Subject: ride-on floor scrubber for our hire fleet

We hire out cleaning machines to warehouses, car parks and exhibition halls. We need a battery scrubber-dryer with a seat and a steering wheel. Most drivers are new to it every week. They knock into racking and door frames, and the machines come back dirty. With our partner firms we would take about 400 a year. It should sit in the middle of the market: cost matters, but a machine off hire costs us more.

It should scrub at least 900 mm in one pass and pick the water up again, in turns too. It needs at least 200 litres of clean water, and should take a whole fill back before it has to be emptied. We expect 6 km/h, two hours' scrubbing on a charge, 8 % ramps with everything on board, and a turn-round in a 3.2 m aisle. Floors are wet with detergent and have sills and dips.

It travels in our box vans, whose load space is 2.4 m long, 1.5 m wide and 1.75 m high. The tail lift may take 850 kg of machine, with batteries but without water. Our depots have 36 V chargers of up to 40 A.

Reckon with a 100 kg driver and 250 kg of water, clean and dirty together. The driver must be able to cut all power at a stroke, and the machine must not roll away if power fails. Our depot hands must change brushes and squeegee blades without tools.

We assume a maker in the usual line of cleaning machines, with its own machining, welding, sheet and tube work, painting and assembly, and with regular suppliers of castings, forgings, plastics and rubber mouldings, pressings, extrusions, electronics and standard parts.

---

**What the van and the ramp leave me**

The ramp sets the drive. I expect about 760 kg empty; with the driver and 250 kg of water that is 1,110 kg, or 10.9 kN. An 8 % slope plus 2 % rolling drag asks for 0.10 × 10.9 = 1.09 kN at the tyres.

I can drive the steered front or the rear axle. With the batteries midway between the axles I estimate 4 kN on the front and 6.9 kN on the rear. A driven front would need a grip of 1.09/4 = 0.27 on a wet ramp, the rear only 0.16. So a bought 36 V transaxle drives two 350 mm rear wheels. The ramp needs 1.09 kN × 0.175 m = 191 Nm from the pair, against 92 Nm rated and 260 Nm peak. On the level, rolling takes 38 Nm, plus the drag of brushes and blades. This overload stays open until the buyer tells us how long the ramps are; a motor rated for them would be twice the size and idle most of its life. The transaxle's brake is applied by a spring and released by current, so a power failure stops the machine.

The frame is two 40 × 80 × 3 mm steel tubes. If all 1,110 kg were spread between the axles, each would see 5.4 kN × 1,150/8 = 776 Nm, or 59 MPa on 13,060 mm³. That leaves room for threefold jolts. Sawn tube and laser-cut plate, welded in a fixture and powder coated, suit 400 a year; pressed rails would need dies that this volume won't repay.

**Scrubbing wide and getting it dry**

One disc for 900 mm would take 900 mm of length under the floor, and its torque would pull the machine sideways. Two bought 508 mm discs, 492 mm apart across the machine, scrub 1,000 mm with a 16 mm overlap. Side by side they would collide, so I stagger them by 150 mm. Their centres are then 514 mm apart, which leaves 6 mm between them, and the pair takes 658 mm of length. They turn against each other.

The deck's own 80 kg loads the brushes with about 390 N each. At a friction of 0.3 and a mean radius of 0.2 m, a brush asks for about 23 Nm; its gearmotor gives 28 Nm. A magnet of 180 N holds each 3.7 kg brush, so it comes off by hand.

Parallel links keep the deck level. The actuator's pin rides in a 70 mm slot, so the deck floats over dips and follows as the bristles wear. Lifting is hardest at the top, where the actuator lies flattest: 785 N/0.655 = 1,200 N, against 1,500 N. The squeegee, some 20 kg, has its own links and the same actuator and needs about 360 N. Raised, the brushes clear the floor by 42 mm and the blades by 58 mm; the crest of an 8 % ramp rises 23 mm midway between the axles.

The squeegee trails from one pin and swings 23° each way. Its two natural rubber blades are about 1,225 and 1,230 mm wide. The front one has the flatter bow, so that they meet at the tips. Its channel is stainless, because it lives in detergent. The bar sits in open slots under two hand knobs and can break away if it catches. Wing screws and knobs hold the blades.

**The bodywork is the water tank**

A separate tank inside a shell would lose about 15 mm along some 2 m² of flank, or 30 litres. With the body itself as the tank I get room for 225 litres up to the basket's rim; with a shell I would miss 200. Filled that high, it would hold 17 litres more than the dirty tank takes back, so the filler's mouth sits 105 mm lower. Over about 0.195 m² of water that is 20 litres less, and the body brims at 205. The level hose stands on the other side of the basket, clear of the filler. Rotational moulding in polyethylene suits 400 large hollow bodies a year, where injection tools would not pay. It asks for generous radii and an even 8 mm wall. In one piece the body is too large for our moulder's oven, so I split it down the middle into two closed tanks, joined by a hose. Sixteen welded tubes tie the flanks to the inner walls against bulging. That is a lot of welding, and every body needs a leak test.

The dirty water has its own tank in a shaft through the body. A blocked hose lets the fan pull 17 kPa, so the front wall sees 0.75 × 0.92 m × 17 kPa = 11.7 kN. Sixteen tubes hold front and rear apart, about 0.54 kN each; the wall's edges carry the rest. A float switch stops water, brushes and fan before the ball shuts the air pipe.

**Turning about the inner wheel**

I steer a close pair of 300 mm front wheels on one pivot. Two steered corners with a car's linkage could hardly reach the lock that the aisle needs. Here 270° of steering wheel gives 71°, through a 15:57 chain drive, and the machine turns almost about its inner rear wheel. I estimate 40 Nm at the pivot when standing, which is 66 N at the rim; to be tested.

The load path is checked at 4 kN. The 25 mm axle sees 2 kN × 64.5 mm, or 84 MPa. A side force of 1.2 kN at the floor, all on one wheel, adds 117 MPa there and puts as much in the 30 mm pivot at its lower shoulder, so both are C45. The 1 mm fillet there about doubles the pivot's peak stress; fatigue and jolts are still to be worked out, and may ask for a thicker pivot. The two 40 × 40 × 4 tubes under the steering plate see 57 MPa. Tapered bearings take thrust and side load together. Two switches beside the pivot slow the machine to 1.0 m/s beyond 10° and 0.3 m/s beyond 40°, for drivers who don't yet know how sharply it turns.

A tubular bumper and eight rollers, at the nose, flanks and squeegee ends, meet the racking first, except in reverse: there the plastic basket stands out furthest, and needs a rear bumper that isn't in the model yet. The rollers are injection moulded in PP: 3,200 a year carry a small mould.

**Power, assembly and access**

Six 6 V, 300 Ah lead-acid blocks make 36 V. They weigh 276 kg, which the tail lift still allows, and cost less than lithium. A red latching disconnect in the footwell cuts every drive and the charger. The main cables run past the batteries and under the foot plate; loops at deck, seat and lid let these move. The suction hose rises in a free loop, so that the squeegee can lift and swing.

The frame comes first, then steering and foot plate, body and dirty-water tank, rear axle, deck, squeegee, batteries and electrics, seat, cowl and column, and last the lid, basket and rollers. The seat tips 53° on a gas spring and uncovers all the batteries. The tread plate unscrews from over the pivot's nuts; the chain idler is clamped from below.

**Against the brief**

- Van: met. 2.15 m long to the rear basket, 1.28 m wide over the squeegee's rollers, 1.57 m high to the beacon. The rear bumper may add 0.25 m to the length at most.
- Falling goods: missed. A knock can bring goods down from the racking on the driver, and there is no overhead guard; a fixed one would not go in the van. Before release the seat needs a guard that folds below 1.75 m, with its strength and its effect on tipping worked out.
- Tail lift, 850 kg: to be weighed with the guard and the rear bumper. The budget is 712 kg, but my tally of parts stands nearer 760, which leaves 90 kg for both.
- Scrubbing width: met, 1,000 mm.
- Dry in turns: to be tested. Beyond about 30° of steering the blades no longer cover the brushes' outer edge (at full lock 1,033 mm from the turning centre, against 1,167), and the side skirts must lead the water in. If they leak, the blades must be wider.
- Clean water: 205 litres as drawn; to be measured, since mouldings can vary by more than the 5 litres to spare.
- A whole fill back: not shown yet. As drawn the body brims at 205 litres and the dirty tank stops at 208, but mouldings can vary by more than these 3 litres. Both tanks are to be measured on the first mouldings, and the filler's mouth or the float switch moved to suit.
- Speed: met, 2.05 m/s or 7.4 km/h.
- Ramp: within peak torque, twice the rated; how long the motor stands it is to be tested. If it overheats on the longest ramp, the transaxle must be stronger.
- Aisle: met, 1.75 m swept by the front roller plus 1.08 m by the squeegee, 2.83 m in all.
- Two hours: to be tested. 240 usable Ah at 116 A, with every load at its rating, give 2.1 h, and lead-acid yields less at such currents, so at full rating it falls short. Unless the measured working current is well below that, the machine needs larger batteries.
- Chargers: met, with a 40 A socket.
- Sills, dips and knocks: to be tested. The deck can sink 35 mm below a level floor. The rear bumper is still to be added.
- Detergent: open. The deck is painted steel, and the brush hubs are bare aluminium, which alkaline cleaners attack; they need a coating or another metal.
- Driver and water: the rails hold in the static sum above, without fatigue at their welds, which has to be added; the tubes under the tanks, the seat and the floor are to be load-tested.
- Power cut and brake: provided; holding on the ramp is to be tested. So is the driver's reach to the knob, which sits 110 mm above the foot plate and may have to move up.
- Tool-free changes: met for brushes and squeegee blades. The side skirts still need a spanner.
- Price: not costed.

design.py (build123d, millimetres) builds the pieces and their assembly, and ends with product, the parts list, where each made piece names the folder of its shop programs. Its other words: bodies: what moves as one, the first standing still; joins: how the copies of a body hold; joints: a tree, each at 0 in the pose drawn; stops: copies that meet at the end of a range; loops: pins that close a linkage; couples: gears, screws, belts and cables; rolls: how it runs on the floor; springs: their two ends; cables: drawn only; order: each copy with the way it comes from, and how far; show: about six seconds of the product at work; along: threaded on before the wire is fixed; seat: steadied by a rider; carries: the load of its use; yearly: how many are made in a year; spec: the ratings, loads, sizes and flows of such a product; drives: what moves each axis; tools: tool points with their payload. Part 1 of 7:

FILE: design.py
import math
from contextlib import suppress
from functools import cache

from build123d import *

# x runs forward from the rear axle; the driver's right hand is -y.

LOW, HIGH = ((Align.CENTER, Align.CENTER, a) for a in (Align.MIN, Align.MAX))
CUT = Mode.SUBTRACT
BOTH = (-1, 1)  # right, left
UP, DOWN, AHEAD, BACK, LEFT, RIGHT = (Vector(way) for way in ((0, 0, 1), (0, 0, -1), (1, 0, 0), (-1, 0, 0), (0, 1, 0), (0, -1, 0)))
sind, cosd, tand = ((lambda angle, f=f: f(math.radians(angle))) for f in (math.sin, math.cos, math.tan))

# ---------------------------------------------------------------- moulded skin: sizes
SKIRT_Z, FRAME_TOP, SILL_Z = 247, 365, 447  # lower edge of the shells, top of the rails, top of the sills
BED_Z, HAUNCH_Z = 385, 359  # the tank's floor on its bearers, and its edge over the rear wheels
WELL_Y = 362  # half width of the seat well, the footwell and the frame's channel
SEAM_X, SEAM_GAP = 1032, 5  # where body and cowl meet at the sills
RAIL_SEAM = ((928, 1000), (989, 841))  # where they meet at the right rail
BODY_WALL, BODY_EDGE = 8, 14
BODY_REAR, BODY_HALF, BODY_CORNER, REAR_DRAFT, SKIN_STEP = -396, 484, 195, 1.5, 22
BODY_TAPER = ((-250, 10), (50, 0), (300, 0), (650, 7), (850, 17), (1100, 37))  # x, loss of half width
BODY_LEAN = ((0, 0), (620, 0), (1130, 14), (1400, 14))  # z, inward lean of the flanks
REAR_LEAN = ((0, 0), (620, 0), (1130, 36), (1400, 36))  # z, the same of the rear wall
SHOULDER = ((-600, 1166), (-310, 1161), (-153, 1145), (80, 1102), (285, 1056), (489, 1007), (695, 943), (768, 880), (803, 776), (812, 640), (815, 538), (838, 462), (915, 416), (1025, 403), (1300, 402))
SHOULDER_FALL = ((0, 0), (72, 38), (260, 60))  # distance beyond the shoulder line, inset
RELIEF_TOP = ((-600, 1114), (-310, 1109), (-124, 1084), (79, 1029), (254, 957), (429, 846), (560, 720), (633, 606), (668, 500), (690, 300))
RELIEF_ARCH = ((-600, 796), (-335, 790), (-219, 765), (-103, 701), (-2, 608), (64, 491), (110, 350))
RELIEF_FOOT = ((-600, 545), (64, 491), (336, 464), (617, 442), (900, 420))
RELIEF_DEPTH, RELIEF_EDGE = 18, 54  # the sunken side panel and the width of its sloping rim
TOP_AT, TOP_SLOPE = (160, 1333), 6  # the tank's top face, rising toward the front
TOWER_SLOPE = 13  # the wall behind the seat
TOWER_AT = (170, 1320)
ARM_TOP = ((206, 1165, 10), (560, 1074, 1500))  # x, z, radius
RIGHT_ARM = ((825, 962, 210), (*RAIL_SEAM[0], 16), (*RAIL_SEAM[1], 16), (940, 828, 150), (880, 790, 25), (912, SILL_Z + 6, 85), (SEAM_X, SILL_Z, 16))
LEFT_ARM = ((842, 985, 165), (902, SILL_Z, 10), (SEAM_X, SILL_Z, 16))
WHEEL_ARCH = ((178, SKIRT_Z, 30), (105, HAUNCH_Z, 150))
BAY_BACK, BAY_TOP, LEDGE_Z, BATTERY_WALL = 150, 1275, 762, 270  # dry bay behind the seat

COWL_WALL, COWL_EDGE, COWL_CORNER = 5, 12, 16
COWL_ENDS, COWL_BROW = {1: 150, -1: 200}, (192, 1130)  # the y at which its left and right forms begin; they meet there, and along this y above this z
COWL_SLOPE = 23  # the console's top, from the rail's seam forward
COWL_ROWS = (  # z, front x, half width at the seam, half width at x = 1400, corner radius
    (200, 1496, 453, 436, 75), (398, 1496, 453, 436, 75), (445, 1477, 430, 412, 80), (600, 1476, 428, 405, 95),
    (700, 1469, 426, 401, 112), (830, 1455, 423, 397, 135), (980, 1432, 419, 393, 160), (1100, 1401, 416, 388, 172), (1240, 1362, 413, 383, 180))
COWL_CROWN = 24  # how far the front falls back toward the corners
WINDOW_FRONT = ((1080, 842, 70), (1224, 535, 90), (1224, SILL_Z + 4, 38))
LEFT_STEP = ((1150, 800, 20), (1330, 680, 20), (1243, 556, 20), (1256, SILL_Z, 8))
ROLLER_NOTCH = (1160, 356)
COCKPIT = ((1030, 1300, 20), (1176, 846, 22), (1270, 843, 30), (1362, 620, 100), (1362, FRAME_TOP, 20))  # console's back and underside, fascia's back
CONSOLE_LEFT = ((1098, 1300, 40), (1222, 790, 40))
SCOOP_Y = 232  # the fascia's half width between the two corner scoops
SCOOP_TOP, SCOOP_LOW = (1424, 940), (1467, 668)  # where their inner walls begin on the front
SCOOP_REAR, SCOOP_TIP, SCOOP_DEEP = (1252, 402, 910), (1428, 398, 572), (1340, 872)
LEFT_EAVE, LEFT_LEDGE = (1186, 405, 925), (1279, 364, 604)
LAMP_Y, LAMP_Z, POD_X, POD_R, POD_BLEND = 252, 510, 1505, 76, 14

LID_WALL, LID_GAP, LID_CROWN, LID_DRAFT = 6, 4, 7000, 7
LID_FRONT = ((TOWER_AT[0] - TOP_AT[0]) * cosd(TOWER_SLOPE) - (TOP_AT[1] - TOWER_AT[1]) * sind(TOWER_SLOPE) - LID_GAP * sind(LID_DRAFT)) / cosd(LID_DRAFT)  # flush with the wall below
LID_PLAN = ((LID_FRONT, -411, 34), (LID_FRONT, 411, 34), (-482, 400, 165), (-482, -400, 165))  # on the tank's top face
LID_HIGH, LID_FALL = 72, 2.3  # at the front, and degrees by which it thins toward the rear
LID_PAD, LID_PAD_FOOT = ((-162, -345, 100), (-162, 345, 100), (-456, 338, 130), (-456, -338, 130)), 42  # the raised panel on its top, in plan at that height
LID_PAD_HIGH, LID_PAD_DRAFT = 12, 55
LID_TIES = {-335: range(-210, 211, 140), -152: (-195, 25, 195)}  # by x, the y of the tubes that tie its skins together over the hatch: at a working 8 kPa it then dishes 2 mm, at 3.3 MPa
LID_TIE_D, LID_TIE_WALL, LID_TIE_L, LID_TIE_GAP = 75, 4.5, 64, 0.3  # their mouths stand proud of the underside, for a fillet weld
BEACON_AT, BOSS_R = (50, -85, 1438), 62
MOUTH = (-296, 118, 382, 130, 30)  # the shaft through the body: rear x, front x, half width, corner radii
SHAFT_FOOT, SHAFT_FLARE = 336, (430, 550, 150)  # its half width at the frame, and the z between which it flares, with their radius
TIES = {  # length, and x, z of the tubes that tie each flank to the seat well's wall and the shaft's: full, it then swells 3 mm, at 5 MPa
    "Short tie": (70, ((30, 790),)), "Rear tie": (86, ((-110, 625),)), "Middle tie": (94, ((330, 630), (500, 610), (215, 825))), "Long tie": (108, ((330, 400), (580, 385), (715, 620)))}
TIE_D, TIE_WALL, TIE_GAP, TIE_FLOOD = 90, 5, 0.8, (20, 30)  # the weld fills the gap; a cross hole, and its distance from the flank, lets the water in and out
TANK_WALL, TANK_PLAY, TANK_EDGE, TANK_SINK = 9, 4, 20, 18  # the recovery tank is bolted to the frame in that shaft, below its rim
TANK_CORNER = 54  # its front corners leave a cable a way down the shaft
TANK_STRUTS = [(y, z) for z in range(585, 1186, 200) for y in range(-240, 241, 160)]  # y, z of the tubes that hold its front and rear apart under 17 kPa of suction
CROSS_STRUTS = [(-60, z) for z in range(685, 1046, 180)]  # x, z of those between its sides
TANK_BOLTS = {-245: (-150, 150), -85: (-150, 0, 150), 70: (-270, -150, 150, 270)}  # by x, the y of the bolts that hold it down and keep its floor flat
TANK_ENDS = (MOUTH[0] + TANK_PLAY, MOUTH[1] - TANK_PLAY)
HATCH = (-245, 300, 560, 90)  # its hatch on the top face: centre, length, width, corner radius
HINGE_Y, HINGE_PITCH, HINGE_Z, HINGE_ROWS = 241.5, 81, 1336, (-31, 32)

INSERT_D, INSERT_L = {4: 6.5, 6: 9}, 13  # closed brass inserts for light fixings in dry walls, by thread
PORT_L, NECK_D = 20, 90  # the water's outlets and its filler
WELD_IN = {6: (24, 20, 14), 8: (32, 24, 16), 20: (36, PORT_L, PORT_L)}  # polyethylene bosses round a brass thread, for walls under water or load: diameter, length, depth of the thread
BOSS_FLANGE = {6: 16, 8: 20}  # the brass's flange lies flush in the boss's face and bears on the steel, so that the bolt's preload passes no plastic
BODY_BOLTS, ARM_BOLT = ((-328, 150), (190, 270)), (965, 408)  # x, y under the tank's floor, and under the tip of each arm
LEDGE_SCREW, CHASSIS_SCREWS = (238, 200), ((300, 830), (290, 1230))
COWL_BOLT, SILL_BOLT = (1420, 200), (1102, 402)
PIPE_D, PIPE_WALL = 45, 3
STAY, STAY_REACH, STAY_Z = (70, 12), 93, 1080  # a bar holds each standpipe's head this far off the nearest wall: its width and thickness
SUCTION_AT, AIR_AT = (TANK_ENDS[0] + TANK_WALL + STAY_REACH, 160), (TANK_ENDS[1] - TANK_WALL - STAY_REACH, 10)  # pipes through the recovery tank's floor
DRAIN_AT, FULL_SWITCH_AT = (SUCTION_AT[0], -190), (-120, -330)  # its drain, and the float switch in its roof
VALVE_AT, FILLER_AT = (410, 420), (270, 397)  # the plug in the left arm is that half's vent
COCK_AT, NECK_AT, LEVEL_Y, LEVEL_Z = (225, 410), (240, 885), -262, (440, 880)  # x, y of a drain cock under each arm; y, z of the filler neck and the level hose on the rear wall
BALANCE_AT, BALANCE_PORT, BALANCE_BARB = (-367, 100), (32, 24), (36, 50)  # a hose under the floor joins the body's halves: x, y; spigot and bore of its elbows; their drop and reach
BREATHER = (-60, 1250, 6)  # x, z, diameter: the right half's vent, into the shaft
BASKET_Y, BASKET_SCREW_Y, BASKET_SCREWS_Z = 15, 75, 1000
CLIPS_AT = ((DRAIN_AT[1], 905), (SUCTION_AT[1], 490))  # y, z of the drain hose's clip and the suction hose's
TOWER_INSERT_Y = 378  # a spare thread beside each hinge
BEACON_WIRE_Y = -125
COLUMN_X, COLUMN_RAKE, COLUMN_D = 1152, 20, 32
PANEL_SCREWS = ((-18, -320), (-18, 62), (45, 320), (186, 172), (186, -172), (192, 0))  # up the console from the column, and y
CONTROLS = {"lever": [(156, -215)], "key": [(56, -255)], "dial": [(56, -170), (56, 170)], "button": [(125, -120), (125, -75), (125, 75), (125, 120), (125, 165)], "lamp": [(56, 100)], "gauge": [(125, 0)]}
CONTROL_HOLE = {"lever": 22.3, "key": 22.3, "dial": 22.3, "button": 22.3, "lamp": 22.3, "gauge": 52.3}
CONSOLE_OPENING = ((36, -275, 15), (36, 190, 15), (146, 190, 15), (164, 140, 20), (164, -180, 15), (175, -200, 15), (175, -236, 15), (100, -275, 20))  # takes the panel with its wiring
COLUMN_HOLES = (COLUMN_D + 10, COLUMN_D + 14)  # panel and cowl stand clear of the column, under its boot
LOOM_HOLE = (-120, 412)  # y, z in the cowl's back, under the foot plate


# ---------------------------------------------------------------- standard parts: sizes
WORLD, AXIS = Location(), [(0, 0)]
PITCH = {3: 0.5, 4: 0.7, 5: 0.8, 6: 1, 8: 1.25, 10: 1.5, 12: 1.75}
CLEAR = {3: 3.4, 4: 4.5, 5: 5.5, 6: 6.6, 8: 9, 10: 11, 12: 13.5}
HEXAGON = {6: (10, 4), 8: (13, 5.3), 10: (16, 6.4), 12: (18, 7.5)}  # across flats, height of a bolt's head
FLANGE_HEAD = {6: (14.2, 1.1, 6.6), 8: (18, 1.2, 8.1)}  # DIN 6921: flange, its edge, height of the head
LOCK_NUT = {8: (6.8, 9.2), 10: (8.4, 11.4), 12: (10.8, 14.4)}  # height of the hexagon, and in all
WASHER = {8: (8.4, 16, 1.6), 10: (10.5, 20, 2), 12: (13, 24, 2.5), 24: (25, 44, 4)}  # bore, outside, thickness
LARGE_WASHER, WIDE_HOLE = {6: (6.4, 18, 1.6), 8: (8.4, 24, 2)}, {6: 11, 8: 14}  # ISO 7093, under flange bolts, over the holes that leave the mouldings room to shrink and swell
KEYWAY = {20: (6, 6, 3.5, 2.8), 25: (8, 7, 4, 3.3), 30: (8, 7, 4, 3.3)}  # DIN 6885 by shaft: width, height, depth in the shaft and in the hub
E_CLIP = {8: (16, 1), 9: (18.5, 1.1)}  # DIN 6799 by groove: outside, thickness
SPRING_WASHER = (10.2, 18.1, 2.2)  # DIN 127 for M10, pressed flat
RIVET_NUT_HOLE, RIVET_NUT_HEAD, CLINCH_HOLE = 9, 0.6, 8.7  # M6: blind rivet nuts in tubes, self-clinching nuts and standoffs in sheet
# the seat's gas spring and its shoulder screws, from their data sheets
STRUT_L = 285  # length extended, between the eyes' middles
STRUT_STROKE = 100  # stroke
STRUT_ROD = 8  # rod diameter
STRUT_TUBE = 18  # tube diameter
STRUT_BODY = 142  # tube length
STRUT_PIN = 8.1  # hole in the eye
STRUT_EYE = 16  # eye's outer diameter
STRUT_T = 10  # eye's thickness
STRUT_END = 20  # eye's middle to its shoulder
STRUT_SCREW_D = 8  # shoulder diameter, h8
STRUT_SCREW_L = 12  # shoulder length, +0.25 / 0
STRUT_SCREW_M = 6  # thread, major diameter
STRUT_SCREW_PITCH = 1  # thread pitch
STRUT_SCREW_B = 11  # thread length below the shoulder, neck included
STRUT_SCREW_NECK = 4.58  # neck diameter between thread and shoulder
STRUT_SCREW_NECKW = 2.6  # neck length, without thread
STRUT_SCREW_RELIEF = 2  # grinding relief under the head, where the shoulder doesn't guide
STRUT_SCREW_HEAD = 13  # head diameter
STRUT_SCREW_K = 5.5  # head height
STRUT_SCREW_HEX = 4  # hexagon socket, across flats
STRUT_SCREW_SOCKET = 3.3  # socket depth

# ---------------------------------------------------------------- frame: sizes
RAIL, RAIL_Y, RAIL_ENDS = (40, 80, 3), 338, (-355, 1498)  # hollow section: width, height, wall
RAIL_Z, RAIL_IN, RAIL_OUT = FRAME_TOP - RAIL[1], RAIL_Y - RAIL[0] / 2, RAIL_Y + RAIL[0] / 2
CROSS_X = (-130, 230, 880)
BEARER, BEARER_L, BEARER_X = (40, BED_Z - FRAME_TOP, 2), 704, (BODY_BOLTS[0][0], *TANK_BOLTS, BODY_BOLTS[1][0], 330, 800)
REST_ENDS, REST_TOP = (876, 1346), FRAME_TOP + RAIL[1]  # the tubes under the foot plate
FLOOR_Z = REST_TOP + RIVET_NUT_HEAD
FLOOR_SCREWS_X = (920, 1302)
POST, POST_X, REAR_POST_X, KICK_SCREWS_Z = (30, 30, 3), 857, 365, (469, 727)
STEER_PLATE_X, STEER_PLATE_T = (1040, 1445), 10
STEER_BEAM, STEER_BEAM_X = (40, 40, 4), 90  # a tube under the plate, this far behind and ahead of the kingpin
FLOOR_BAR_X, FLOOR_BAR_T = (1220, 1280), 20  # it joins the floor rests, and takes the steering post's bolts
BRACKET, BRACKET_TIP = (80, 100, 10), 30  # under the body's arms: width, height, thickness, and the reach past the bolt
HANGER_HALF, HANGER_T, HANGER_Z, HANGER_BOLT = 82, 6, 209, 43
AXLE_WEB = (105, 330, 5)  # it closes each hanger's inner side and laps on the rail: half length and z of its top, thickness
TRAY_X, TRAY_HALF, TRAY_T, TRAY_H = (290, 836), 306, 3, 60
SOCKET_WAY = 25  # a socket reaches the bolts of body and tank through the bearers' lower wall
FAN_AT, FAN_PLATE_T, FAN_SCREW_R, FAN_STUB = (AIR_AT[0], 105, 290), 8, 84, 44  # the fan lies across the machine, beside the air pipe: its face, and the length of its inlet
BUMPER, BUMPER_HALF, BUMPER_Z = (40, 120, 3), 402, SKIRT_Z
BUMPER_X = RAIL_ENDS[1] + BUMPER[0]
WING_L, WING_ANGLE, WING_T, WING_TOP, TAB_T = 98, 57, 4, 333, 10  # the wings sweep back from the bumper's corners
GUARD_D, GUARD_WALL, GUARD_X, GUARD_R, GUARD_Z, GUARD_VENT = 25, 2, 1110, 87, 60, (3, 30)
GUARD_LEG = RAIL_Z - GUARD_Z - GUARD_D / 2 - GUARD_R
CORNER_R, CORNER_T, CORNER_Z, CORNER_END = 185, 2, (212, HAUNCH_Z - 2), 225  # the black rear corners
CORNER_AT = (BODY_REAR + BODY_CORNER, 279)
CORNER_ARCH = ((-66, 357), (-150, 292, 120), (-182, 212, 24))  # x, z round the wheel
OUTRIGGER_T, OUTRIGGER_FRONT, CORNER_SCREWS = 10, -120, (-165, 45)  # one screw at this x, one at this angle round the corner
ROLLER_D, ROLLER_H, ROLLER_WALL, ROLLER_BORE = 100, 25, 3, 16
SLEEVE_L, SLEEVE_FOOT = 33, 7
FRONT_ROLLER, SIDE_ROLLER, SIDE_ROLLER_Z = (1472, 455), (SILL_BOLT[0], 495), 268
ARM_T, ARM_HALF = 5, 32
ARM_TOP_Z = SIDE_ROLLER_Z + 2 * SLEEVE_L + WASHER[10][2]

# ---------------------------------------------------------------- wheels and steering: sizes
WHEELBASE = 1150
REAR_D, REAR_RIM, REAR_W, REAR_Y = 350, 290, 108, 421  # tyre, rim, width, middle of the tread
HUB_Y, WEB_T, WHEEL_PCD, WHEEL_TURN = 452, 12, 100, -23  # the hub's face, the wheel's web, its four M12 bolts
HUB_D, HUB_L, PILOT_D, PILOT_L = 125, 52, 60, 4
DRIVE_D, DRIVE_L, DRIVE_KEY = 25, 40, 32  # keyed ends of the half shafts
AXLE_END, AXLE_PAD_T = 395, 14  # the transaxle's tubes and pads
TRACTION_AT = (125, 10)  # its motor, ahead of and above the axle
FRONT_D, FRONT_RIM, FRONT_W, FRONT_Y, FRONT_HUB, FRONT_RIBS = 300, 256, 75, 84.5, 72, 8
BALL_BEARING, BALL_RACE = (25, 52, 15), 33.6  # 6205
SPACER_L, INNER_SPACER_L, SPOT_FACE = 22, 33, (33, 20)  # the inner spacers bear on spot faces of this diameter, this far from the kingpin's axis
SEAT_GRIP, CUP_GRIP = 0.016, 0.035  # bearing seats are this much tight
KINGPIN_HEAD, KINGPIN_D, KINGPIN_Z, KINGPIN_FILLET = 48, 30, (116, 436), 1
TAPER_BEARING = (30, 62, 17.25, 16, 14)  # 30206: bore, outside, width in all, of the cone, of the cup
TAPER_Z, SEAL_H = (258, 373), 8  # backs of the lower and upper cone
HOUSING_D, HOUSING_FLANGE, HOUSING_PCD = 78, (126, 12), 106
STOP_ARM_T, STOP_ARM_HALF, STOP_R, STOP_PIN = 8, 18, 95, (16, 30)
CHAIN_PITCH, CHAIN_ROLLER, CHAIN_LINKS, TOOTH_T, CHAIN_TOP = 9.525, 6.35, 74, 5.3, 405.3  # 06B-1
IDLER, IDLER_RACE, IDLER_POST, IDLER_ALONG, IDLER_SLOT = (10, 30, 14), 17.5, (17, 30), 103, 30  # a 3200 bearing on a coupling nut, this far along the chain's left run, slides in to take up 1.5 % of wear
TEETH = (57, 15)
STEER_TURNS = 270  # of the wheel, to each side
STEER_LOCK = STEER_TURNS * TEETH[1] / TEETH[0]  # 71 degrees: it turns about its inner rear wheel
SWITCH_R, SWITCH_L, SWITCH_GAP, VANE_R = 78, 35, 2, 85  # two switches under vanes cut the speed in turns
VANES = {-50: 10, 50: 40}  # by each switch's angle, the degrees of steering at which its vane leaves it
SWITCH_LEAD = (1190, -272)  # its cable's hole in the steering plate
STEER_D, UNIT_BOLT, UNIT_H, UNIT_FOOT, UNIT_RACE = 20, 45, 33.3, 12, 28.2  # shafts, and their UCFL204 bearing units
JOINT_D, JOINT_BORE, JOINT_PIN = 40, (21, 41), 31  # DIN 808 universal joint, measured from its centre
TUBE_S, COLUMN_BUSH = (-436, 78), (STEER_D, 25, 20, 30, 2.5)  # s runs up the column from the console
SOCKET_S, SOCKET_SCREWS_S, COLUMN_SOCKET_D = (-420, -335), (-402, -353), 45  # the column's tube is set in a socket on a steel post
POST_CHEEK_X, POST_CHEEK_T, POST_BOLTS = (1232, 1286), 6, [(x, hand * 41) for hand in BOTH for x in (1246, 1282)]
WHEEL_S, WHEEL_D, GRIP_D, BOSS_S, BOSS_BOLT_S, SHAFT_TOP_S = 190, 354, 33, 82, 92, 140
BOOT_S, BOOT_D, BOOT_RIBS, BOOT_BORE = (5, 81), (56, 44), 6, 30.3  # the boot is stretched over the tube

# ---------------------------------------------------------------- lifts: sizes
LINK_L, LINK_HALF, LINK_T, LINK_SECTION = 200, 60, 4, (-22, 16)  # channel links: between pins, half width, sheet, web and lip from the pin
LINK_Z, CHEEK_HOLES, CHEEK_T, CHEEK_Y = (200, 260), (67, 127), 6, 62  # pins on the frame, and over the foot of the cheeks
LINK_PIN, LINK_BUSH = 12, (12, 14, 9, 20, 1)
ROD_END, LINK_SPACER = (32, 16), (12.3, 18, 53.5)  # the squeegee's upper link is a turnbuckle, which sets the blades' pitch
LUG_REACH, LUG_HALF, LUG_T, LUG_GAP, EYE_D = 30, 16, 5, 21, 10
PIN_D, CLIP_PLAY = EYE_D - 0.25, 1  # clevis pins, and the end play of pins between their clips
FLOAT, FLOAT_FOOT = {"deck": 70, "squeegee": 80}, 34  # each rod's pin rides in a slot, so that deck and squeegee follow the floor under their own weight, worn or new
FLOAT_REACH = {name: slot + LUG_HALF for name, slot in FLOAT.items()}
FLOAT_DROP = {"deck": 35, "squeegee": 50}  # the limit switches let them sink this far under a level floor; the squeegee needs 41 mm each way at the ends of an 8 % ramp
ACTUATOR_Z, ACTUATOR_LEAD, ACTUATOR_SHUT = {"deck": 348, "squeegee": 332}, {"deck": 132, "squeegee": 160}, 180
SQUEEGEE_ACTUATOR_Y = -100

# ---------------------------------------------------------------- brush deck: sizes
BRUSH_D, BRUSH_AT, BRUSH_Z = 508, ((650, -246), (500, 246)), 42  # 20 inch discs, staggered so that their paths overlap; they stand lifted
DISC_D, DISC_Z, BRUSH_LUG, BRUSH_LUG_R, TUFTS = 476, (88, 106), 14, 50, 96
DECK_X, DECK_HALF, DECK_T, DECK_TOP, DECK_LOW = (240, 902), 496, 5, 136, 94  # with all that it carries it weighs 80 kg, the load on the brushes
DECK_BEVEL = (400, 400)  # x at which the sides end, half width of the rear
BEAM, BEAM_X, BEAM_SLEEVE = (40, 60, 3), (348, 897), 16
RIB_X, RIB_H, RIB_T = (254, 888), 30, 6
GEAR_BOLTS, NOZZLE_X, TERMINAL_X = 55, 100, -84
DAM, DAM_HOLES = (110, 116, 12), (24, 12)  # the undercut wall of a brush's trough: radius at its lip and its foot, depth; number and size of the holes at its foot
BRUSH_HUB_Z, BRUSH_HUB_D, BRUSH_KEY, MAGNET, KEEPER_T = (84, 126), (64, 128), 25, (50, 10), 6
SKIRT_Y, SKIRT_KINK, SKIRT_TAIL, SKIRT_ANGLE, SKIRT_FRONT, SKIRT_BEND = 506, 353, 190, 30, 813, 7
SKIRT_LAYERS = {"carrier": (0, 6, (112, 150)), "blade": (6, 4, (78, 149)), "strap": (10, 2, (120, 148))}  # from SKIRT_Y, thickness, z
SKIRT_SCREWS, SKIRT_WINGS, SKIRT_SCREW_Z = (-172, -38, 112, 260, 402), (53, 432), 134  # from the kink
SKIRT_PIVOTS, SKIRT_PIVOT_Z, SKIRT_ARM_L, SKIRT_ARM_ANGLE, SKIRT_ARM_T, SKIRT_ARM_W = (465, 824), 160, 60, 8, 8, 28
SKIRT_DROP, SKIRT_STOP = 47, (8, 12)  # the skirts stand parked; unlatched, they trail on their arms and follow the floor under their own weight, over 40 mm
CARRIER_BUSH, ARM_BUSH = (12, 6.6), (16, 8.6)  # carriers and arms turn freely on bushes: diameter, length
LATCH_PIN, LATCH_STROKE, LATCH_H = 5, 5, 12  # an index plunger in each rear arm parks the skirt

# ---------------------------------------------------------------- squeegee: sizes
BAR_R, BAR_X, BAR_GAP, BAR_T, BAR_WALL, BAR_Z = 1336, -450, 36, 4, 6, (88, 129)  # the channel's middle line, its width, top and walls, the walls' z
FRONT_R, BLADE_T, BLADE_Z = 1950, 4, 58  # the front wall is the flatter bow, so that the blades run together at their tips; it stands lifted
WALL_ANGLE, STRAP_ANGLE, BLADE_ANGLE = ({"front": front, "rear": rear} for front, rear in ((15.8, 25), (17.5, 25.5), (18.3, 26.8)))  # to each side, on its own bow
STRAP_T, STRAP_Z, BLADE_SCREWS = 2, (94, 124), {"front": range(-15, 16, 6), "rear": range(-22, 23, 11)}
NOTCHES, NOTCH_PITCH = 12, 2.7
BAR_TOP = BAR_Z[1] + BAR_T
END_ROLLER, CASTOR_AT, CLAMP_Y, STUB = (-306, 588), (-490, 330), 150, (40, 2, 60)
CASTOR = (50, 18, 66, 22)  # wheel, tread, height, trail; as set, they let the blades bend by 5 mm on the floor
CASTOR_STEM, CASTOR_BRACKET = 50, (69, 36, 24)  # jam nut and knob set each stem from 15 mm higher to 10 mm lower in its bracket (reach, width, height)
SWING_X, SWING_T, SWING_ANGLE, SWING_R = -115, 6, 23, 150  # it trails from one pin, and hangs on a second in a curved slot
KNUCKLE_T, THRUST, SHOULDER_SCREW = 8, (13, 37, 2), (12, 16, 10, 16)
KNUCKLE_TOP = BAR_TOP + SWING_T + SHOULDER_SCREW[1] - THRUST[2] - 3

# ---------------------------------------------------------------- water and air: sizes
PIPE_FOOT, SUCTION_FOOT, PIPE_L = 345, 320, 901  # where the air pipe and the drain end, and the dirty water's pipe
FULL_SWITCH_L = 108  # it switches with 208 litres in the tank, before the ball shuts at 213; the body holds 205 up to its filler's mouth
SEAL_W, SEAL_FREE = 20, 30  # the hatch's foam seal is squeezed to 22 mm, and still touches if the mouldings stray by 7
CUFF_D, CUFF_L, CUFF_GRIP, SUCTION_BORE = 52, 50, 32, 38
SUCTION_ELBOW, SUCTION_LOOP = (65, 55), (-436, -100, 720)  # back and down from the standpipe's foot; x, y of the free leg and z of the loop that lets the squeegee swing
INLET_REACH, INLET_RISE = 100, 40  # the swan neck on the dirty water's standpipe
DEBRIS_D, DEBRIS_H, DEBRIS_NECK = 110, 150, 12  # the strainer basket under it
CAGE_X, CAGE_D, CAGE_H = -75, 80, 130
HOSE_D, HOSE_BEND, HOSE_CUFF, HOSE_COCK = 50, 80, (33, 85), (58, 40, 30)  # the cock on the drain hose's end: collar, height, spigot
HOSE_PATH = ((DRAIN_AT[0], PIPE_FOOT + HOSE_CUFF[0]), (DRAIN_AT[0], 250), (-440, 250), (-410, 945))
COCK_BORE, COCK_PLUG, COCK_H = 14, 22, 32  # the clean water's drain cocks
NECK_OUT, NECK_RISE, LEVEL_BARB = 70, 70, (26, 35)  # out of the rear wall and along it

# ---------------------------------------------------------------- driver's place: sizes
FLOOR_X, FLOOR_T = (REST_ENDS[0], COCKPIT[-1][0] - 4), 6
FLOOR_TOP = FLOOR_Z + FLOOR_T
MAT_X, MAT_HALF, MAT_T, TREAD_PITCH, TREAD_BAR = (880, 1200), 324, 3, 53, (40, 7, 2.5)
FLOOR_HATCH, TREAD_T, TREAD_SCREWS_X = ((1065, 1190), 85), 2.5, (1000, 1170)  # the plate that carries the mat covers an opening over the kingpin's nuts
TREAD_SCREWS = [(x, hand * RAIL_Y) for hand in BOTH for x in TREAD_SCREWS_X]
PEDAL_PIVOT, PEDAL_T = Vector(1255, 120, 735), 8  # the brake pedal hangs under the console: a push from 15 to 60 degrees down has 3.5 to 4.5 times its force in the wire
PAD_AT, PAD_LEAN, PAD, PAD_T = (-61, -149), 20, (84, 80), 4
SHELF_X, SHELF_DROP, SHELF_T, PEDAL_BOLT = (-58, -16), 30, 6, (1246, 156)  # the spring's shelf, from the pivot, and the bolt that holds the foot plate down beside the cheeks
SPRING_X, SPRING_D, SPRING_WIRE, SPRING_COILS, SPRING_L, SPRING_FREE, PRONG = 40, 20, 2, 5, 40, 48, (3.5, -8)  # behind the pivot
TREADLE_AT, TREADLE_HINGE, TREADLE_LEAN, TREADLE_TRAVEL, TREADLE_SCREWS = (1203, -170), (10, 28), 40, 14, ((90, -33), (90, 33))
STOP_AT, STOP_SCREWS, STOP_TRAVEL, STOP_PLATE_T = (1262, -84, 560), 24, 8, 4  # the red battery disconnect
STOP_STUDS = [(STOP_AT[0] + back, STOP_AT[1] - 18) for back in (30, 62)]
BRAKE_ARM, ADJUSTER_OUT, ADJUSTER_L = 36, 9, 30  # the brake wire's eye ahead of the pedal's pivot, and its sheath's abutment in the foot plate
FLOOR_LEAD, FLOOR_BOWDEN, SEAT_LEAD = (1300, -235), (PEDAL_PIVOT.X + BRAKE_ARM, PEDAL_PIVOT.Y + 7), (800, -60)  # holes for cables
SOUNDER_AT = (1330, -290)  # horn and reverse alarm, facing the floor
GROMMET_HOLES = (18, 12)
KICK_T, SOCKET_AT, SOCKET_D, SOCKET_FLANGE = 2, (-222, 516), 40, (66, 5)
SOCKET_SCREWS = [(u * 25, v * 25) for u in BOTH for v in BOTH]
KICK_X = POST_X + POST[0] / 2 + RIVET_NUT_HEAD
APRON_X = 292  # the bay ends behind the batteries, so that the seat uncovers all of them
SEAT_PLATE_X, SEAT_PLATE_HALF, SEAT_PLATE_T = (APRON_X + 7, KICK_X + KICK_T), 347, 4
SEAT_STUDS = [(POST_X, hand * RAIL_Y) for hand in BOTH]  # their tips drop into the front posts
LEDGE_PLATE_X, LEDGE_NOTCH, LEDGE_TAB = (222, APRON_X - 2 * SEAT_PLATE_T), (268, 170), (40, 32)  # the cables' notch is open to the front
SEAT_EYE, TONGUE_T, SEAT_OPENS = (12, 10), 20, 53  # the seat tips forward over the batteries on two hinges (reach, radius)
SEAT_PINS = [Vector(POST_X + POST[0] / 2 + SEAT_EYE[0], hand * 170, LEDGE_Z - SEAT_EYE[0]) for hand in BOTH]
STRUT_LUG, STRUT_Y = (24, 12, 10), 327  # the gas spring's lugs: reach, radius, thickness
STRUT_EYES = (Vector(SEAT_PINS[0].X - 105, STRUT_Y, LEDGE_Z - STRUT_LUG[0]), Vector(POST_X - POST[0] / 2 - STRUT_LUG[0], STRUT_Y, 550))
SEAT_Z = LEDGE_Z + SEAT_PLATE_T
SEAT_BOLTS = [(x, hand * 150) for x in (560, 780) for hand in BOTH]
CUSHION_X, CUSHION_HALF, CUSHION_Z = (470, 900), 235, (786, 885)
SEAT_BACK_AT, SEAT_BACK_LEAN = (520, 872), 15
SEAT_BACK_ROWS = ((0, 215, -40, 55), (60, 232, -48, 84), (170, 238, -50, 98), (280, 226, -48, 88), (380, 202, -44, 62), (450, 180, -38, 44), (485, 160, -30, 30), (500, 128, -14, 12))  # height, half width, back, bolsters
BAY_X, BAY_T, BAY_KNEE, BAY_LEAN, BAY_HALF, BAY_FOOT_Y = 174, 2, 1195, 17, 356, 325
BAY_LOCK = (324, 1230)
BAY_LIP, BAY_SHOULDER = (BAY_BACK + 4, BAY_TOP - 9), BAY_TOP - 17  # the panel's top runs back under the wall's nose, and sheds its drips to the front
BAY_LINE = [BAY_LIP, (BAY_X, BAY_SHOULDER, BAY_T), (BAY_X, BAY_KNEE, BAY_T), (APRON_X, BAY_KNEE - (APRON_X - BAY_X) / tand(BAY_LEAN), BAY_T), (APRON_X, SEAT_Z + 2)]
BAY_SEAL, BAY_EDGE_SEAL = (12, 13), (349, WELL_Y + 2, 5)  # foam as it is free: width and height on the lip; y of its edges and thickness down each side
BAY_FEET, BAY_LEAD = [(hand * BAY_FOOT_Y, LEDGE_Z + 20) for hand in BOTH], (BEACON_WIRE_Y, BAY_SHOULDER - 18)
PANEL_T = 3
PANEL_OUTLINE = ((-34, -338, 10), (-34, 78, 10), (28, 116, 16), (28, 338, 10), (112, 338, 60), (194, 236, 70), (212, 0, 1200), (194, -236, 70), (112, -338, 60))
LAMP_D, LAMP_HOLE, BEACON_D, BEACON_H = 122, 96, 76, 129
HINGE, HINGE_T, HINGE_PIN, LID_OPENS = (110, 44), 5, 6, 80  # length, leaf; the pin stands this far off the wall
BASKET_TOP, BASKET_FOOT, BASKET_H, BASKET_PAD = (232, 320), (176, 260), 262, 16  # depth and width

# ---------------------------------------------------------------- electrics: sizes
BATTERY, BATTERY_POLE, BATTERY_PITCH = (177, 299, 330), (45, 110), (178, 302)
BATTERY_TURNS = (180, 0)  # the right row stands the other way round, so that every link joins a plus to a minus post
BATTERY_BAR, BATTERY_ROD_L = (450, 40, 6), 360  # one bar holds all six down
BATTERY_RODS = [(k * BATTERY_PITCH[0] / 2, 0) for k in BOTH]
PLUG, PLUG_LAP, PLUG_X, PLUG_LEAD_Y = (80, 55, 26), 22, 380, 14  # two SB175 housings on that bar part the batteries from the machine
PLUG_SCREWS = [(x, 0) for x in (28, 54)]
CHASSIS_T, CHASSIS_HALF, CHASSIS_Z, FOOT_T = 6, 345, (800, 1250), 7
DEVICES = {  # y, z on the chassis; width, height, depth; screws
    "Traction controller": ([(0, 930)], (150, 110, 55), [(u * 84, v * 40) for u in BOTH for v in BOTH]),
    "Main contactor": ([(-170, 930)], (60, 76, 62), [(-39, 0), (39, 0)]),
    "Contactor": ([(160, 930), (260, 930)], (50, 70, 58), [(-34, 0), (34, 0)]),
    "Breaker": ([(180, 1070), (266, 1070)], (44, 32, 26), [(-31, 0), (31, 0)]),
    "Fuse holder": ([(-170, 835)], (80, 36, 34), [(-49, 0), (49, 0)]),
    "Fuse block": ([(-275, 935)], (70, 130, 30), [(u * 44, v * 50) for u in BOTH for v in BOTH]),
    "Minus bar": ([(150, 835)], (110, 26, 22), [(-64, 0), (64, 0)]),
    "Converter": ([(-190, 1060)], (110, 70, 32), [(-64, 0), (64, 0)])}
STUDS = {"Traction controller": [(u, -36) for u in (-54, -18, 18, 54)], **dict.fromkeys(("Main contactor", "Contactor"), [(0, -18), (0, 18)]), "Breaker": [(-11, 0), (11, 0)],
         "Fuse holder": [(-28, 0), (28, 0)], "Minus bar": [(u, 0) for u in (-42, -14, 14, 42)], "Fuse block": [(u * 20, 26 * k) for k in range(-2, 3) for u in BOTH]}
RESET_BUTTON, RESET_HOLE = (11, 26), 20  # a breaker's button, up its face and out of it, is pressed through a boot in the bay panel
BOARD, BOARD_AT, BOARD_HOLES, STANDOFF_L = (160, 90, 1.6), (40, 1075), (75, 40), 14
BOARD_PLUGS = {"supply": (-62, -28), "deck": (-33.5, -28), "squeegee": (8.5, -28), "valves": (42.5, -28), "lamps": (63.5, -28), "beacon": (-52, 30), "switches": (19, 30)}


def ramp(rows, at, blend=0.0):
    """The value at a place along straight runs between rows, with their corners blended over that length."""
    def straight(u):
        u = min(max(u, rows[0][0]), rows[-1][0])
        return next(b + (d - b) * (u - a) / (c - a) for (a, b), (c, d) in zip(rows, rows[1:]) if u <= c)
    return sum(w * straight(at + k * blend / 3) for k, w in zip(range(-3, 4), (1, 2, 3, 4, 3, 2, 1))) / 16


@cache
def styling_line(points):
    curve = Spline(*points)
    return [tuple(curve @ (k / 70))[:2] for k in range(71)]


def beyond(points, x, z):
    """How far (x, z) lies above or ahead of a styling line; negative on its other side."""
    line, best = styling_line(points), (1e9, 1)
    for (a, b), (c, d) in zip(line, line[1:]):
        t = min(max(((x - a) * (c - a) + (z - b) * (d - b)) / ((c - a) ** 2 + (d - b) ** 2), 0), 1)
        best = min(best, (math.hypot(x - a - t * (c - a), z - b - t * (d - b)), (c - a) * (z - b) - (d - b) * (x - a)))
    return math.copysign(*best)


def outline(points, plane=Plane.XY, grow=0):
    """A face through (u, v) or (u, v, corner radius), grown all round by so much."""
    spots, edges = [Vector(p[0], p[1]) for p in points], []
    turn = math.copysign(1, sum(a.cross(b).Z for a, b in zip(spots, spots[1:] + spots[:1])))
    for k, here in enumerate(spots):
        come, go = (here - spots[k - 1]).normalized(), (spots[(k + 1) % len(spots)] - here).normalized()
        out = [Vector(way.Y, -way.X) * turn for way in (come, go)]
        corner = here + (out[0] + out[1]) * (grow / (1 + out[0].dot(out[1])))
        radius = points[k][2] + grow * math.copysign(1, come.cross(go).Z * turn) if len(points[k]) > 2 and points[k][2] else 0
        back = radius * math.tan(math.radians(come.get_angle(go)) / 2)
        edges.append((corner - come * back, come, corner + go * back))
    path = []
    for (start, way, end), (following, _, _) in zip(edges, edges[1:] + edges[:1]):
        path += [Edge.make_tangent_arc(start, way, end)] if (end - start).length > 1e-6 else []
        path += [Edge.make_line(end, following)] if (following - end).length > 1e-6 else []
    face = Face(Wire(path))
    return plane * (face if face.normal_at().Z > 0 else -face)


def side(y):
    """The plane of x and z at that y; it faces -y."""
    return Plane.XZ.offset(-y)


def creases(part, parted=0):
    """The edges at which two faces meet at an angle, but for those in the plane y = parted."""
    sides = {}
    for face in part.faces():
        for edge in face.edges():
            sides.setdefault(edge, []).append(face)
    return ShapeList(e for e, f in sides.items() if len(f) == 2 and e.length > 0.01 and abs((e @ 0.3).Y - parted) + abs((e @ 0.6).Y - parted) > 0.01 and f[0].normal_at(e @ 0.5).dot(f[1].normal_at(e @ 0.5)) < 0.995)


def pocket(points, y0, y1, radius, grow=0):
    """A side outline drawn out from y0 to y1 with rounded ends: what a mould's core leaves."""
    with BuildPart() as core:
        extrude(outline(points, side(y1 + grow), grow), y1 - y0 + 2 * grow)
        fillet([e for e in core.edges() if e.bounding_box().size.Y < 0.01], radius + grow)
    return core.part


def top_z(x):
    return TOP_AT[1] + (x - TOP_AT[0]) * tand(TOP_SLOPE)


def tower_x(z):
    return TOWER_AT[0] + (TOWER_AT[1] - z) * tand(TOWER_SLOPE)


def console_z(x):
    return RAIL_SEAM[0][1] + (x - RAIL_SEAM[0][0]) * tand(COWL_SLOPE)


def flank_inset(x, z):
    """How far the flank lies inside its widest line: shoulder and sunken panel."""
    rim = ((0, 0), (RELIEF_EDGE, 1))
    sunk = ramp(rim, -beyond(RELIEF_TOP, x, z), 24) * ramp(rim, beyond(RELIEF_ARCH, x, z), 24) * ramp(rim, beyond(RELIEF_FOOT, x, z), 24)
    return ramp(SHOULDER_FALL, beyond(SHOULDER, x, z), 24) + RELIEF_DEPTH * sunk


@cache
def flank_row(z):
    """The body's plan at that height, from past the middle of the rear wall round the left corner to the sill's end."""
    cx, cy = BODY_REAR + BODY_CORNER, BODY_HALF - BODY_CORNER
    plan = [(BODY_REAR - back * tand(REAR_DRAFT), cy - back, -1, 0) for back in (350, 270, 200, 140, 92, 54, 25)]
    plan += [(cx - BODY_CORNER * math.cos(a), cy + BODY_CORNER * math.sin(a), -math.cos(a), math.sin(a)) for a in (math.pi / 28 * k for k in range(14))]
    plan += [(x, BODY_HALF, 0, 1) for x in range(cx, SEAM_X + 50, SKIN_STEP)]
    row = []
    for x, y, nx, ny in plan:
        inset = flank_inset(x, z)
        rear = ramp(REAR_LEAN, z, 150) * ramp(((cx - 100, 1), (cx + 300, 0)), x, 60)
        row.append((x - nx * inset * 0.7 + rear, y - ny * inset - (ramp(BODY_LEAN, z, 150) + ramp(BODY_TAPER, x, 200)) * y / BODY_HALF, z))
    return row


def skin(rows, wall=0):
    """One smooth face lofted through rows of points, or the face that lies a wall's thickness inside it."""
    def inside(i, j):
        along = Vector(rows[i][min(j + 1, len(rows[i]) - 1)]) - rows[i][max(j - 1, 0)]
        up = Vector(rows[min(i + 1, len(rows) - 1)][j]) - rows[max(i - 1, 0)][j]
        return Vector(rows[i][j]) + along.cross(up).normalized() * wall
    lines = [Edge.make_spline([inside(i, j) for j in range(len(row))], parameters=list(range(len(row)))) for i, row in enumerate(rows)]
    return Shell.make_loft([Wire([line]) for line in lines]).face()


@cache
def flank(wall):
    return skin([flank_row(z) for z in range(SKIRT_Z - 22, TOP_AT[1] + 40, SKIN_STEP)], wall)


def shaft(grow=0, small=MOUTH[4]):
    """The shaft's room, grown all round by so much."""
    (rear, front, half, big, _), (low, high, blend) = MOUTH, SHAFT_FLARE
    left = [(SHAFT_FOOT, SKIRT_Z), (SHAFT_FOOT, low, blend), (half, high, blend), (half, BEACON_AT[2])]
    with BuildPart() as room:
        extrude(outline([*left, *((-y, *rest) for y, *rest in left[::-1])], Plane.YZ.offset(rear - grow), grow), front - rear + 2 * grow)
        for x, radius in ((rear - grow, big), (front + grow, small)):
            fillet([e for e in room.edges() if abs(e.center().X - x) < 0.01 and e.bounding_box().size.Z > 1], radius + grow)
    return room.part


@cache
def body_form(right, wall=0):
    """One half of the body as a full solid, drawn as a left half; with a wall, the water's room inside it."""
    top_x = tower_x(top_z(tower_x(TOP_AT[1])))
    profile = [(-500, top_z(-500)), (top_x, top_z(top_x), 17), (tower_x(ARM_TOP[0][1]), *ARM_TOP[0][1:]), ARM_TOP[1], *(RIGHT_ARM if right else LEFT_ARM), (SEAM_X, SKIRT_Z, 16), *WHEEL_ARCH, (-500, HAUNCH_Z)]
    well = [(BAY_BACK, BAY_TOP, 12), (BAY_BACK, LEDGE_Z, 22), (BATTERY_WALL, LEDGE_Z, 18), (BATTERY_WALL, BED_Z, 20), (-600, BED_Z, 22), (-600, 100, 22), (1200, 100, 22), (1200, BAY_TOP, 22)]
    with BuildPart() as form:
        extrude(outline(profile, side(BODY_HALF + 20), -wall), BODY_HALF + 20 - wall)
        add([pocket(well, -200, WELL_Y, 8, wall), shaft(wall)], mode=CUT)
        split(bisect_by=flank(wall), keep=Keep.TOP)
        fillet(creases(form.part, 999), BODY_EDGE - wall)
    return form.part


@cache
def cowl_row(z):
    """The cowl's plan at that height, from the left rail round the front to the right one."""
    front, at_seam, at_front, corner = (ramp([(r[0], r[k]) for r in COWL_ROWS], z, blend) for k, blend in ((1, 24 if z < 520 else 120), (2, 24), (3, 24), (4, 150)))
    cx, cy = front - corner, at_front - corner
    half = [(cx - (cx - 880) * f, at_front) for f in (1, 0.8, 0.6, 0.42, 0.27, 0.15, 0.06)]
    half += [(cx + corner * math.sin(a), cy + corner * math.cos(a)) for a in (math.pi / 14 * k for k in range(8))]
    half += [(front, cy * f) for f in (0.87, 0.66, 0.37)]
    half = [(x - COWL_CROWN * (y / 300) ** 2 * ((x - 880) / (front - 880)) ** 2, y + (at_seam - at_front) * (1400 - x) / (1400 - SEAM_X) * y / at_front, z) for x, y in half]
    return half + [(front, 0, z)] + [(x, -y, z) for x, y, _ in half[::-1]]


def scoop(hand, faces, radius, grow):
    """The core for a corner scoop: a block cut back to planes through three points each, with rounded edges."""
    with BuildPart() as core:
        with Locations((1400, hand * (SCOOP_Y - grow + 130), 760)):
            Box(640, 260, 1000)
        for a, b, c in ([Vector(x, hand * y, z) for x, y, z in points] for points in faces):
            normal = (b - a).cross(c - a).normalized()
            normal *= math.copysign(1, normal.dot(Vector(1450, hand * 350, 780) - a))
            split(bisect_by=Plane(a - normal * grow, z_dir=normal))
        fillet([e for e in core.edges() if abs(e.center().X - 1400) < 319 and abs(e.center().Y) < SCOOP_Y - grow + 259 and abs(e.center().Z - 760) < 499], radius + grow)
    return core.part


@cache
def cowl_skin(wall):
    return skin([cowl_row(z) for z in range(SKIRT_Z - 22, 1240, SKIN_STEP)], wall)

def cowl_side(hand, wall):
    """The cowl's left (1) or right (-1) part as a full solid, with its long edges still sharp."""
    seam, (top, low) = SEAM_X + SEAM_GAP, [(x + SEAM_GAP, z) for x, z in RAIL_SEAM]
    profile = [(1600, SKIRT_Z), (1600, console_z(1600)), (*top, 15), (*low, 15), *(LEFT_STEP if hand > 0 else WINDOW_FRONT),
               (seam, SILL_Z, 15), (seam, ROLLER_NOTCH[1], 15), (*ROLLER_NOTCH, 6), (ROLLER_NOTCH[0], SKIRT_Z, 15)]
    cockpit = [(800, 1300, 20), *COCKPIT, (1700, FRAME_TOP, 20), (1700, 100, 20), (800, 100, 20)]
    top_in, low_in, deep = ((x, SCOOP_Y, z) for x, z in (SCOOP_TOP, SCOOP_LOW, SCOOP_DEEP))
    end = COWL_ENDS[hand]
    corners = [(1490, hand * 250, FRAME_TOP), (1208, COWL_ENDS[1] + hand * 10, 846), *([(1168, 407, 1010), (1271, 390, 595)] if hand > 0 else [])]  # rounded first, so that the other edges run round them
    with BuildPart() as form:
        extrude(outline(profile, side(end + 330 * (1 + hand)), -wall), 660)
        add(pocket(cockpit, -WELL_Y, WELL_Y, 8, wall), mode=CUT)
        add(pocket([(800, 1300, 40), *CONSOLE_LEFT, (800, 790, 40)], 110, 600, 20, wall), mode=CUT)
        if hand > 0:
            add(scoop(1, [(LEFT_EAVE, top_in, (1260, SCOOP_Y, 903)), (LEFT_LEDGE, low_in, (1425, 398, 612))], 24, wall), mode=CUT)
        else:
            add(scoop(-1, [(SCOOP_REAR, top_in, deep), (SCOOP_REAR, SCOOP_TIP, deep), (SCOOP_TIP, low_in, (1400, SCOOP_Y, 664))], 16, wall), mode=CUT)
        split(bisect_by=cowl_skin(wall), keep=Keep.TOP)
        sharp = creases(form.part, end)
        fillet([sharp.sort_by_distance(spot)[0] for spot in corners], COWL_CORNER - wall)
        with Locations(Plane.YZ.offset(POD_X - wall) * Pos(hand * LAMP_Y, LAMP_Z)):
            Cylinder(POD_R - wall, 70, align=HIGH)
        fillet([e for e in creases(form.part, end) if e.bounding_box().min.X > POD_X - wall - 1], COWL_EDGE - wall)
        fillet([e for e in creases(form.part, end) if (e @ 0.5 - Vector(POD_X, hand * LAMP_Y, LAMP_Z)).length < POD_R + 35], POD_BLEND + wall)
    return form.part


@cache
def cowl_form(wall=0):
    """The cowl as a full solid; with a wall, the room inside it. Long edges over free-form faces may take a few tenths more radius."""
    sides = {hand: cowl_side(hand, wall) for hand in (1, -1)}
    edges = {hand: creases(part, COWL_ENDS[hand]) for hand, part in sides.items()}
    left_side = Pos(1300, COWL_ENDS[1] + 300, 700) * Box(900, 600, 1400) - Pos(1420, COWL_BROW[0] - 100, COWL_BROW[1]) * Box(200, 200, 200, align=LOW)
    for more in range(15):
        with suppress(ValueError):
            left, right = (part.fillet(COWL_EDGE - wall + more / 10, edges[hand]) for hand, part in sides.items())
            return (left & left_side).fuse(right - left_side, glue=True, tol=0.01).solid()


# ---------------------------------------------------------------- moulded skin: pieces
def facing(at, way, x_way=None):
    """A place whose z points that way."""
    return Plane(at, x_dir=x_way, z_dir=way).location


def sloped(x, z, angle):
    """A plane through (x, 0, z) that rises toward the front."""
    return Plane((x, 0, z), x_dir=Vector(1, 0, 0).rotate(Axis.Y, -angle), z_dir=Vector(0, 0, 1).rotate(Axis.Y, -angle))


TOP = sloped(*TOP_AT, TOP_SLOPE)
TANK_TOP = TOP.offset(-TANK_SINK)
CONSOLE = sloped(COLUMN_X, console_z(COLUMN_X), COWL_SLOPE)
COLUMN = sloped(COLUMN_X, console_z(COLUMN_X), COLUMN_RAKE)
TOWER = sloped(tower_x(HINGE_Z), HINGE_Z, TOWER_SLOPE - 90)  # x runs down the wall, z out of it
CROWN_AXIS = TOP.location * Pos(0, 0, LID_HIGH) * Rot(0, -LID_FALL, 0) * Pos(0, 0, -LID_CROWN)  # of the lid's top, along x


def on_rear_wall(y, z):
    """A place on the rear wall, 1 mm proud of it, with z pointing out."""
    x = lambda height: flank_row(height)[1][0] + (abs(y) - flank_row(height)[1][1]) * tand(REAR_DRAFT)
    lean, yaw = (x(z + 10) - x(z - 10)) / 20, math.copysign(tand(REAR_DRAFT), y) if y else 0
    return facing((x(z) - 1, y, z), (-1, yaw, lean), (yaw, 1, 0))


def on_flank(x, z, hand):
    """A place just off the flank's inner face, with z pointing into the body and x upright."""
    y = lambda u, v: hand * ramp([spot[:2] for spot in flank_row(v) if spot[0] > BODY_REAR + BODY_CORNER], u)
    r = TIE_D / 2
    inward = Vector(y(x + r, z) - y(x - r, z), -TIE_D, y(x, z + r) - y(x, z - r)).normalized() * hand
    return facing((x, y(x, z), z), inward, inward.cross(AHEAD)) * Pos(0, 0, BODY_WALL + TIE_GAP)


def under_crown(x, y):
    """A place just under the lid's top skin, with z pointing down into the lid."""
    pad = LID_PAD_HIGH if x < LID_PAD[0][0] else 0
    return CROWN_AXIS * Rot(-math.degrees(y / LID_CROWN), 0, 0) * Pos(x, 0, LID_CROWN + pad - LID_WALL - LID_TIE_GAP) * Rot(180, 0, 0)


def hinge_screws(row):
    return [TOWER.location * Pos(-HINGE_ROWS[row], hand * HINGE_Y + k * HINGE_PITCH / 2) for hand in BOTH for k in BOTH]


BODY_SEATS = [facing((x, hand * y, BED_Z), DOWN) for x, y in BODY_BOLTS for hand in BOTH]
ARM_SEATS = [facing((ARM_BOLT[0], hand * ARM_BOLT[1], SKIRT_Z), DOWN) for hand in BOTH]
LEDGE_SEATS = [Pos(LEDGE_SCREW[0], hand * LEDGE_SCREW[1], LEDGE_Z) for hand in BOTH]
CHASSIS_SEATS = [facing((BAY_BACK, hand * y, z), AHEAD) for y, z in CHASSIS_SCREWS for hand in BOTH]
BASKET_SEAT = on_rear_wall(0, BASKET_SCREWS_Z) * Pos(BASKET_Y, 0)
BASKET_SEATS = [BASKET_SEAT * Pos(k * BASKET_SCREW_Y, 0) for k in BOTH]
CLIP_SEATS, LEVEL_SEATS, NECK_SEAT = [on_rear_wall(*at) for at in CLIPS_AT], [on_rear_wall(LEVEL_Y, z) for z in LEVEL_Z], on_rear_wall(*NECK_AT)
TOWER_SEATS = [TOWER.location * Pos(-HINGE_ROWS[0], hand * TOWER_INSERT_Y) for hand in BOTH]
COWL_SEATS = [facing((COWL_BOLT[0], hand * COWL_BOLT[1], FRAME_TOP), DOWN) for hand in BOTH]
SILL_SEATS = [facing((SILL_BOLT[0], hand * SILL_BOLT[1], ROLLER_NOTCH[1]), DOWN) for hand in BOTH]
PANEL_SEATS = [CONSOLE.location * Pos(*at) for at in PANEL_SCREWS]
BEACON_SEATS = [Pos(BEACON_AT) * Rot(0, 0, 60 + 120 * k) * Pos(43, 0) for k in range(3)]
ARM_FALL = math.degrees(math.atan2(ARM_TOP[0][1] - ARM_TOP[1][1], ARM_TOP[1][0] - tower_x(ARM_TOP[0][1])))
FILLER = sloped(tower_x(ARM_TOP[0][1]), ARM_TOP[0][1], -ARM_FALL).location * Pos(FILLER_AT[0] - tower_x(ARM_TOP[0][1]), FILLER_AT[1])
VALVE_SEATS = [facing((VALVE_AT[0], hand * VALVE_AT[1], SKIRT_Z), DOWN, AHEAD) for hand in BOTH]
COCK_SEATS = [facing((COCK_AT[0], hand * COCK_AT[1], SKIRT_Z), DOWN, LEFT * hand) for hand in BOTH]
TIE_SEATS = {name: [on_flank(*spot, hand) for hand in BOTH for spot in spots] for name, (_, spots) in TIES.items()}
LID_TIE_SEATS = [under_crown(x, y) for x, row in LID_TIES.items() for y in row]
BALANCE_SEATS = [facing((BALANCE_AT[0], hand * BALANCE_AT[1], BED_Z), DOWN, RIGHT * hand) for hand in BOTH]
TANK_SEATS, FULL_SEAT = [facing((x, y, BED_Z), DOWN) for x, row in TANK_BOLTS.items() for y in row], TANK_TOP.location * Pos(*FULL_SWITCH_AT)
WET_SEATS = {6: LEDGE_SEATS + CHASSIS_SEATS + BASKET_SEATS + CLIP_SEATS + hinge_screws(0), 8: BODY_SEATS + ARM_SEATS, 20: VALVE_SEATS + COCK_SEATS}
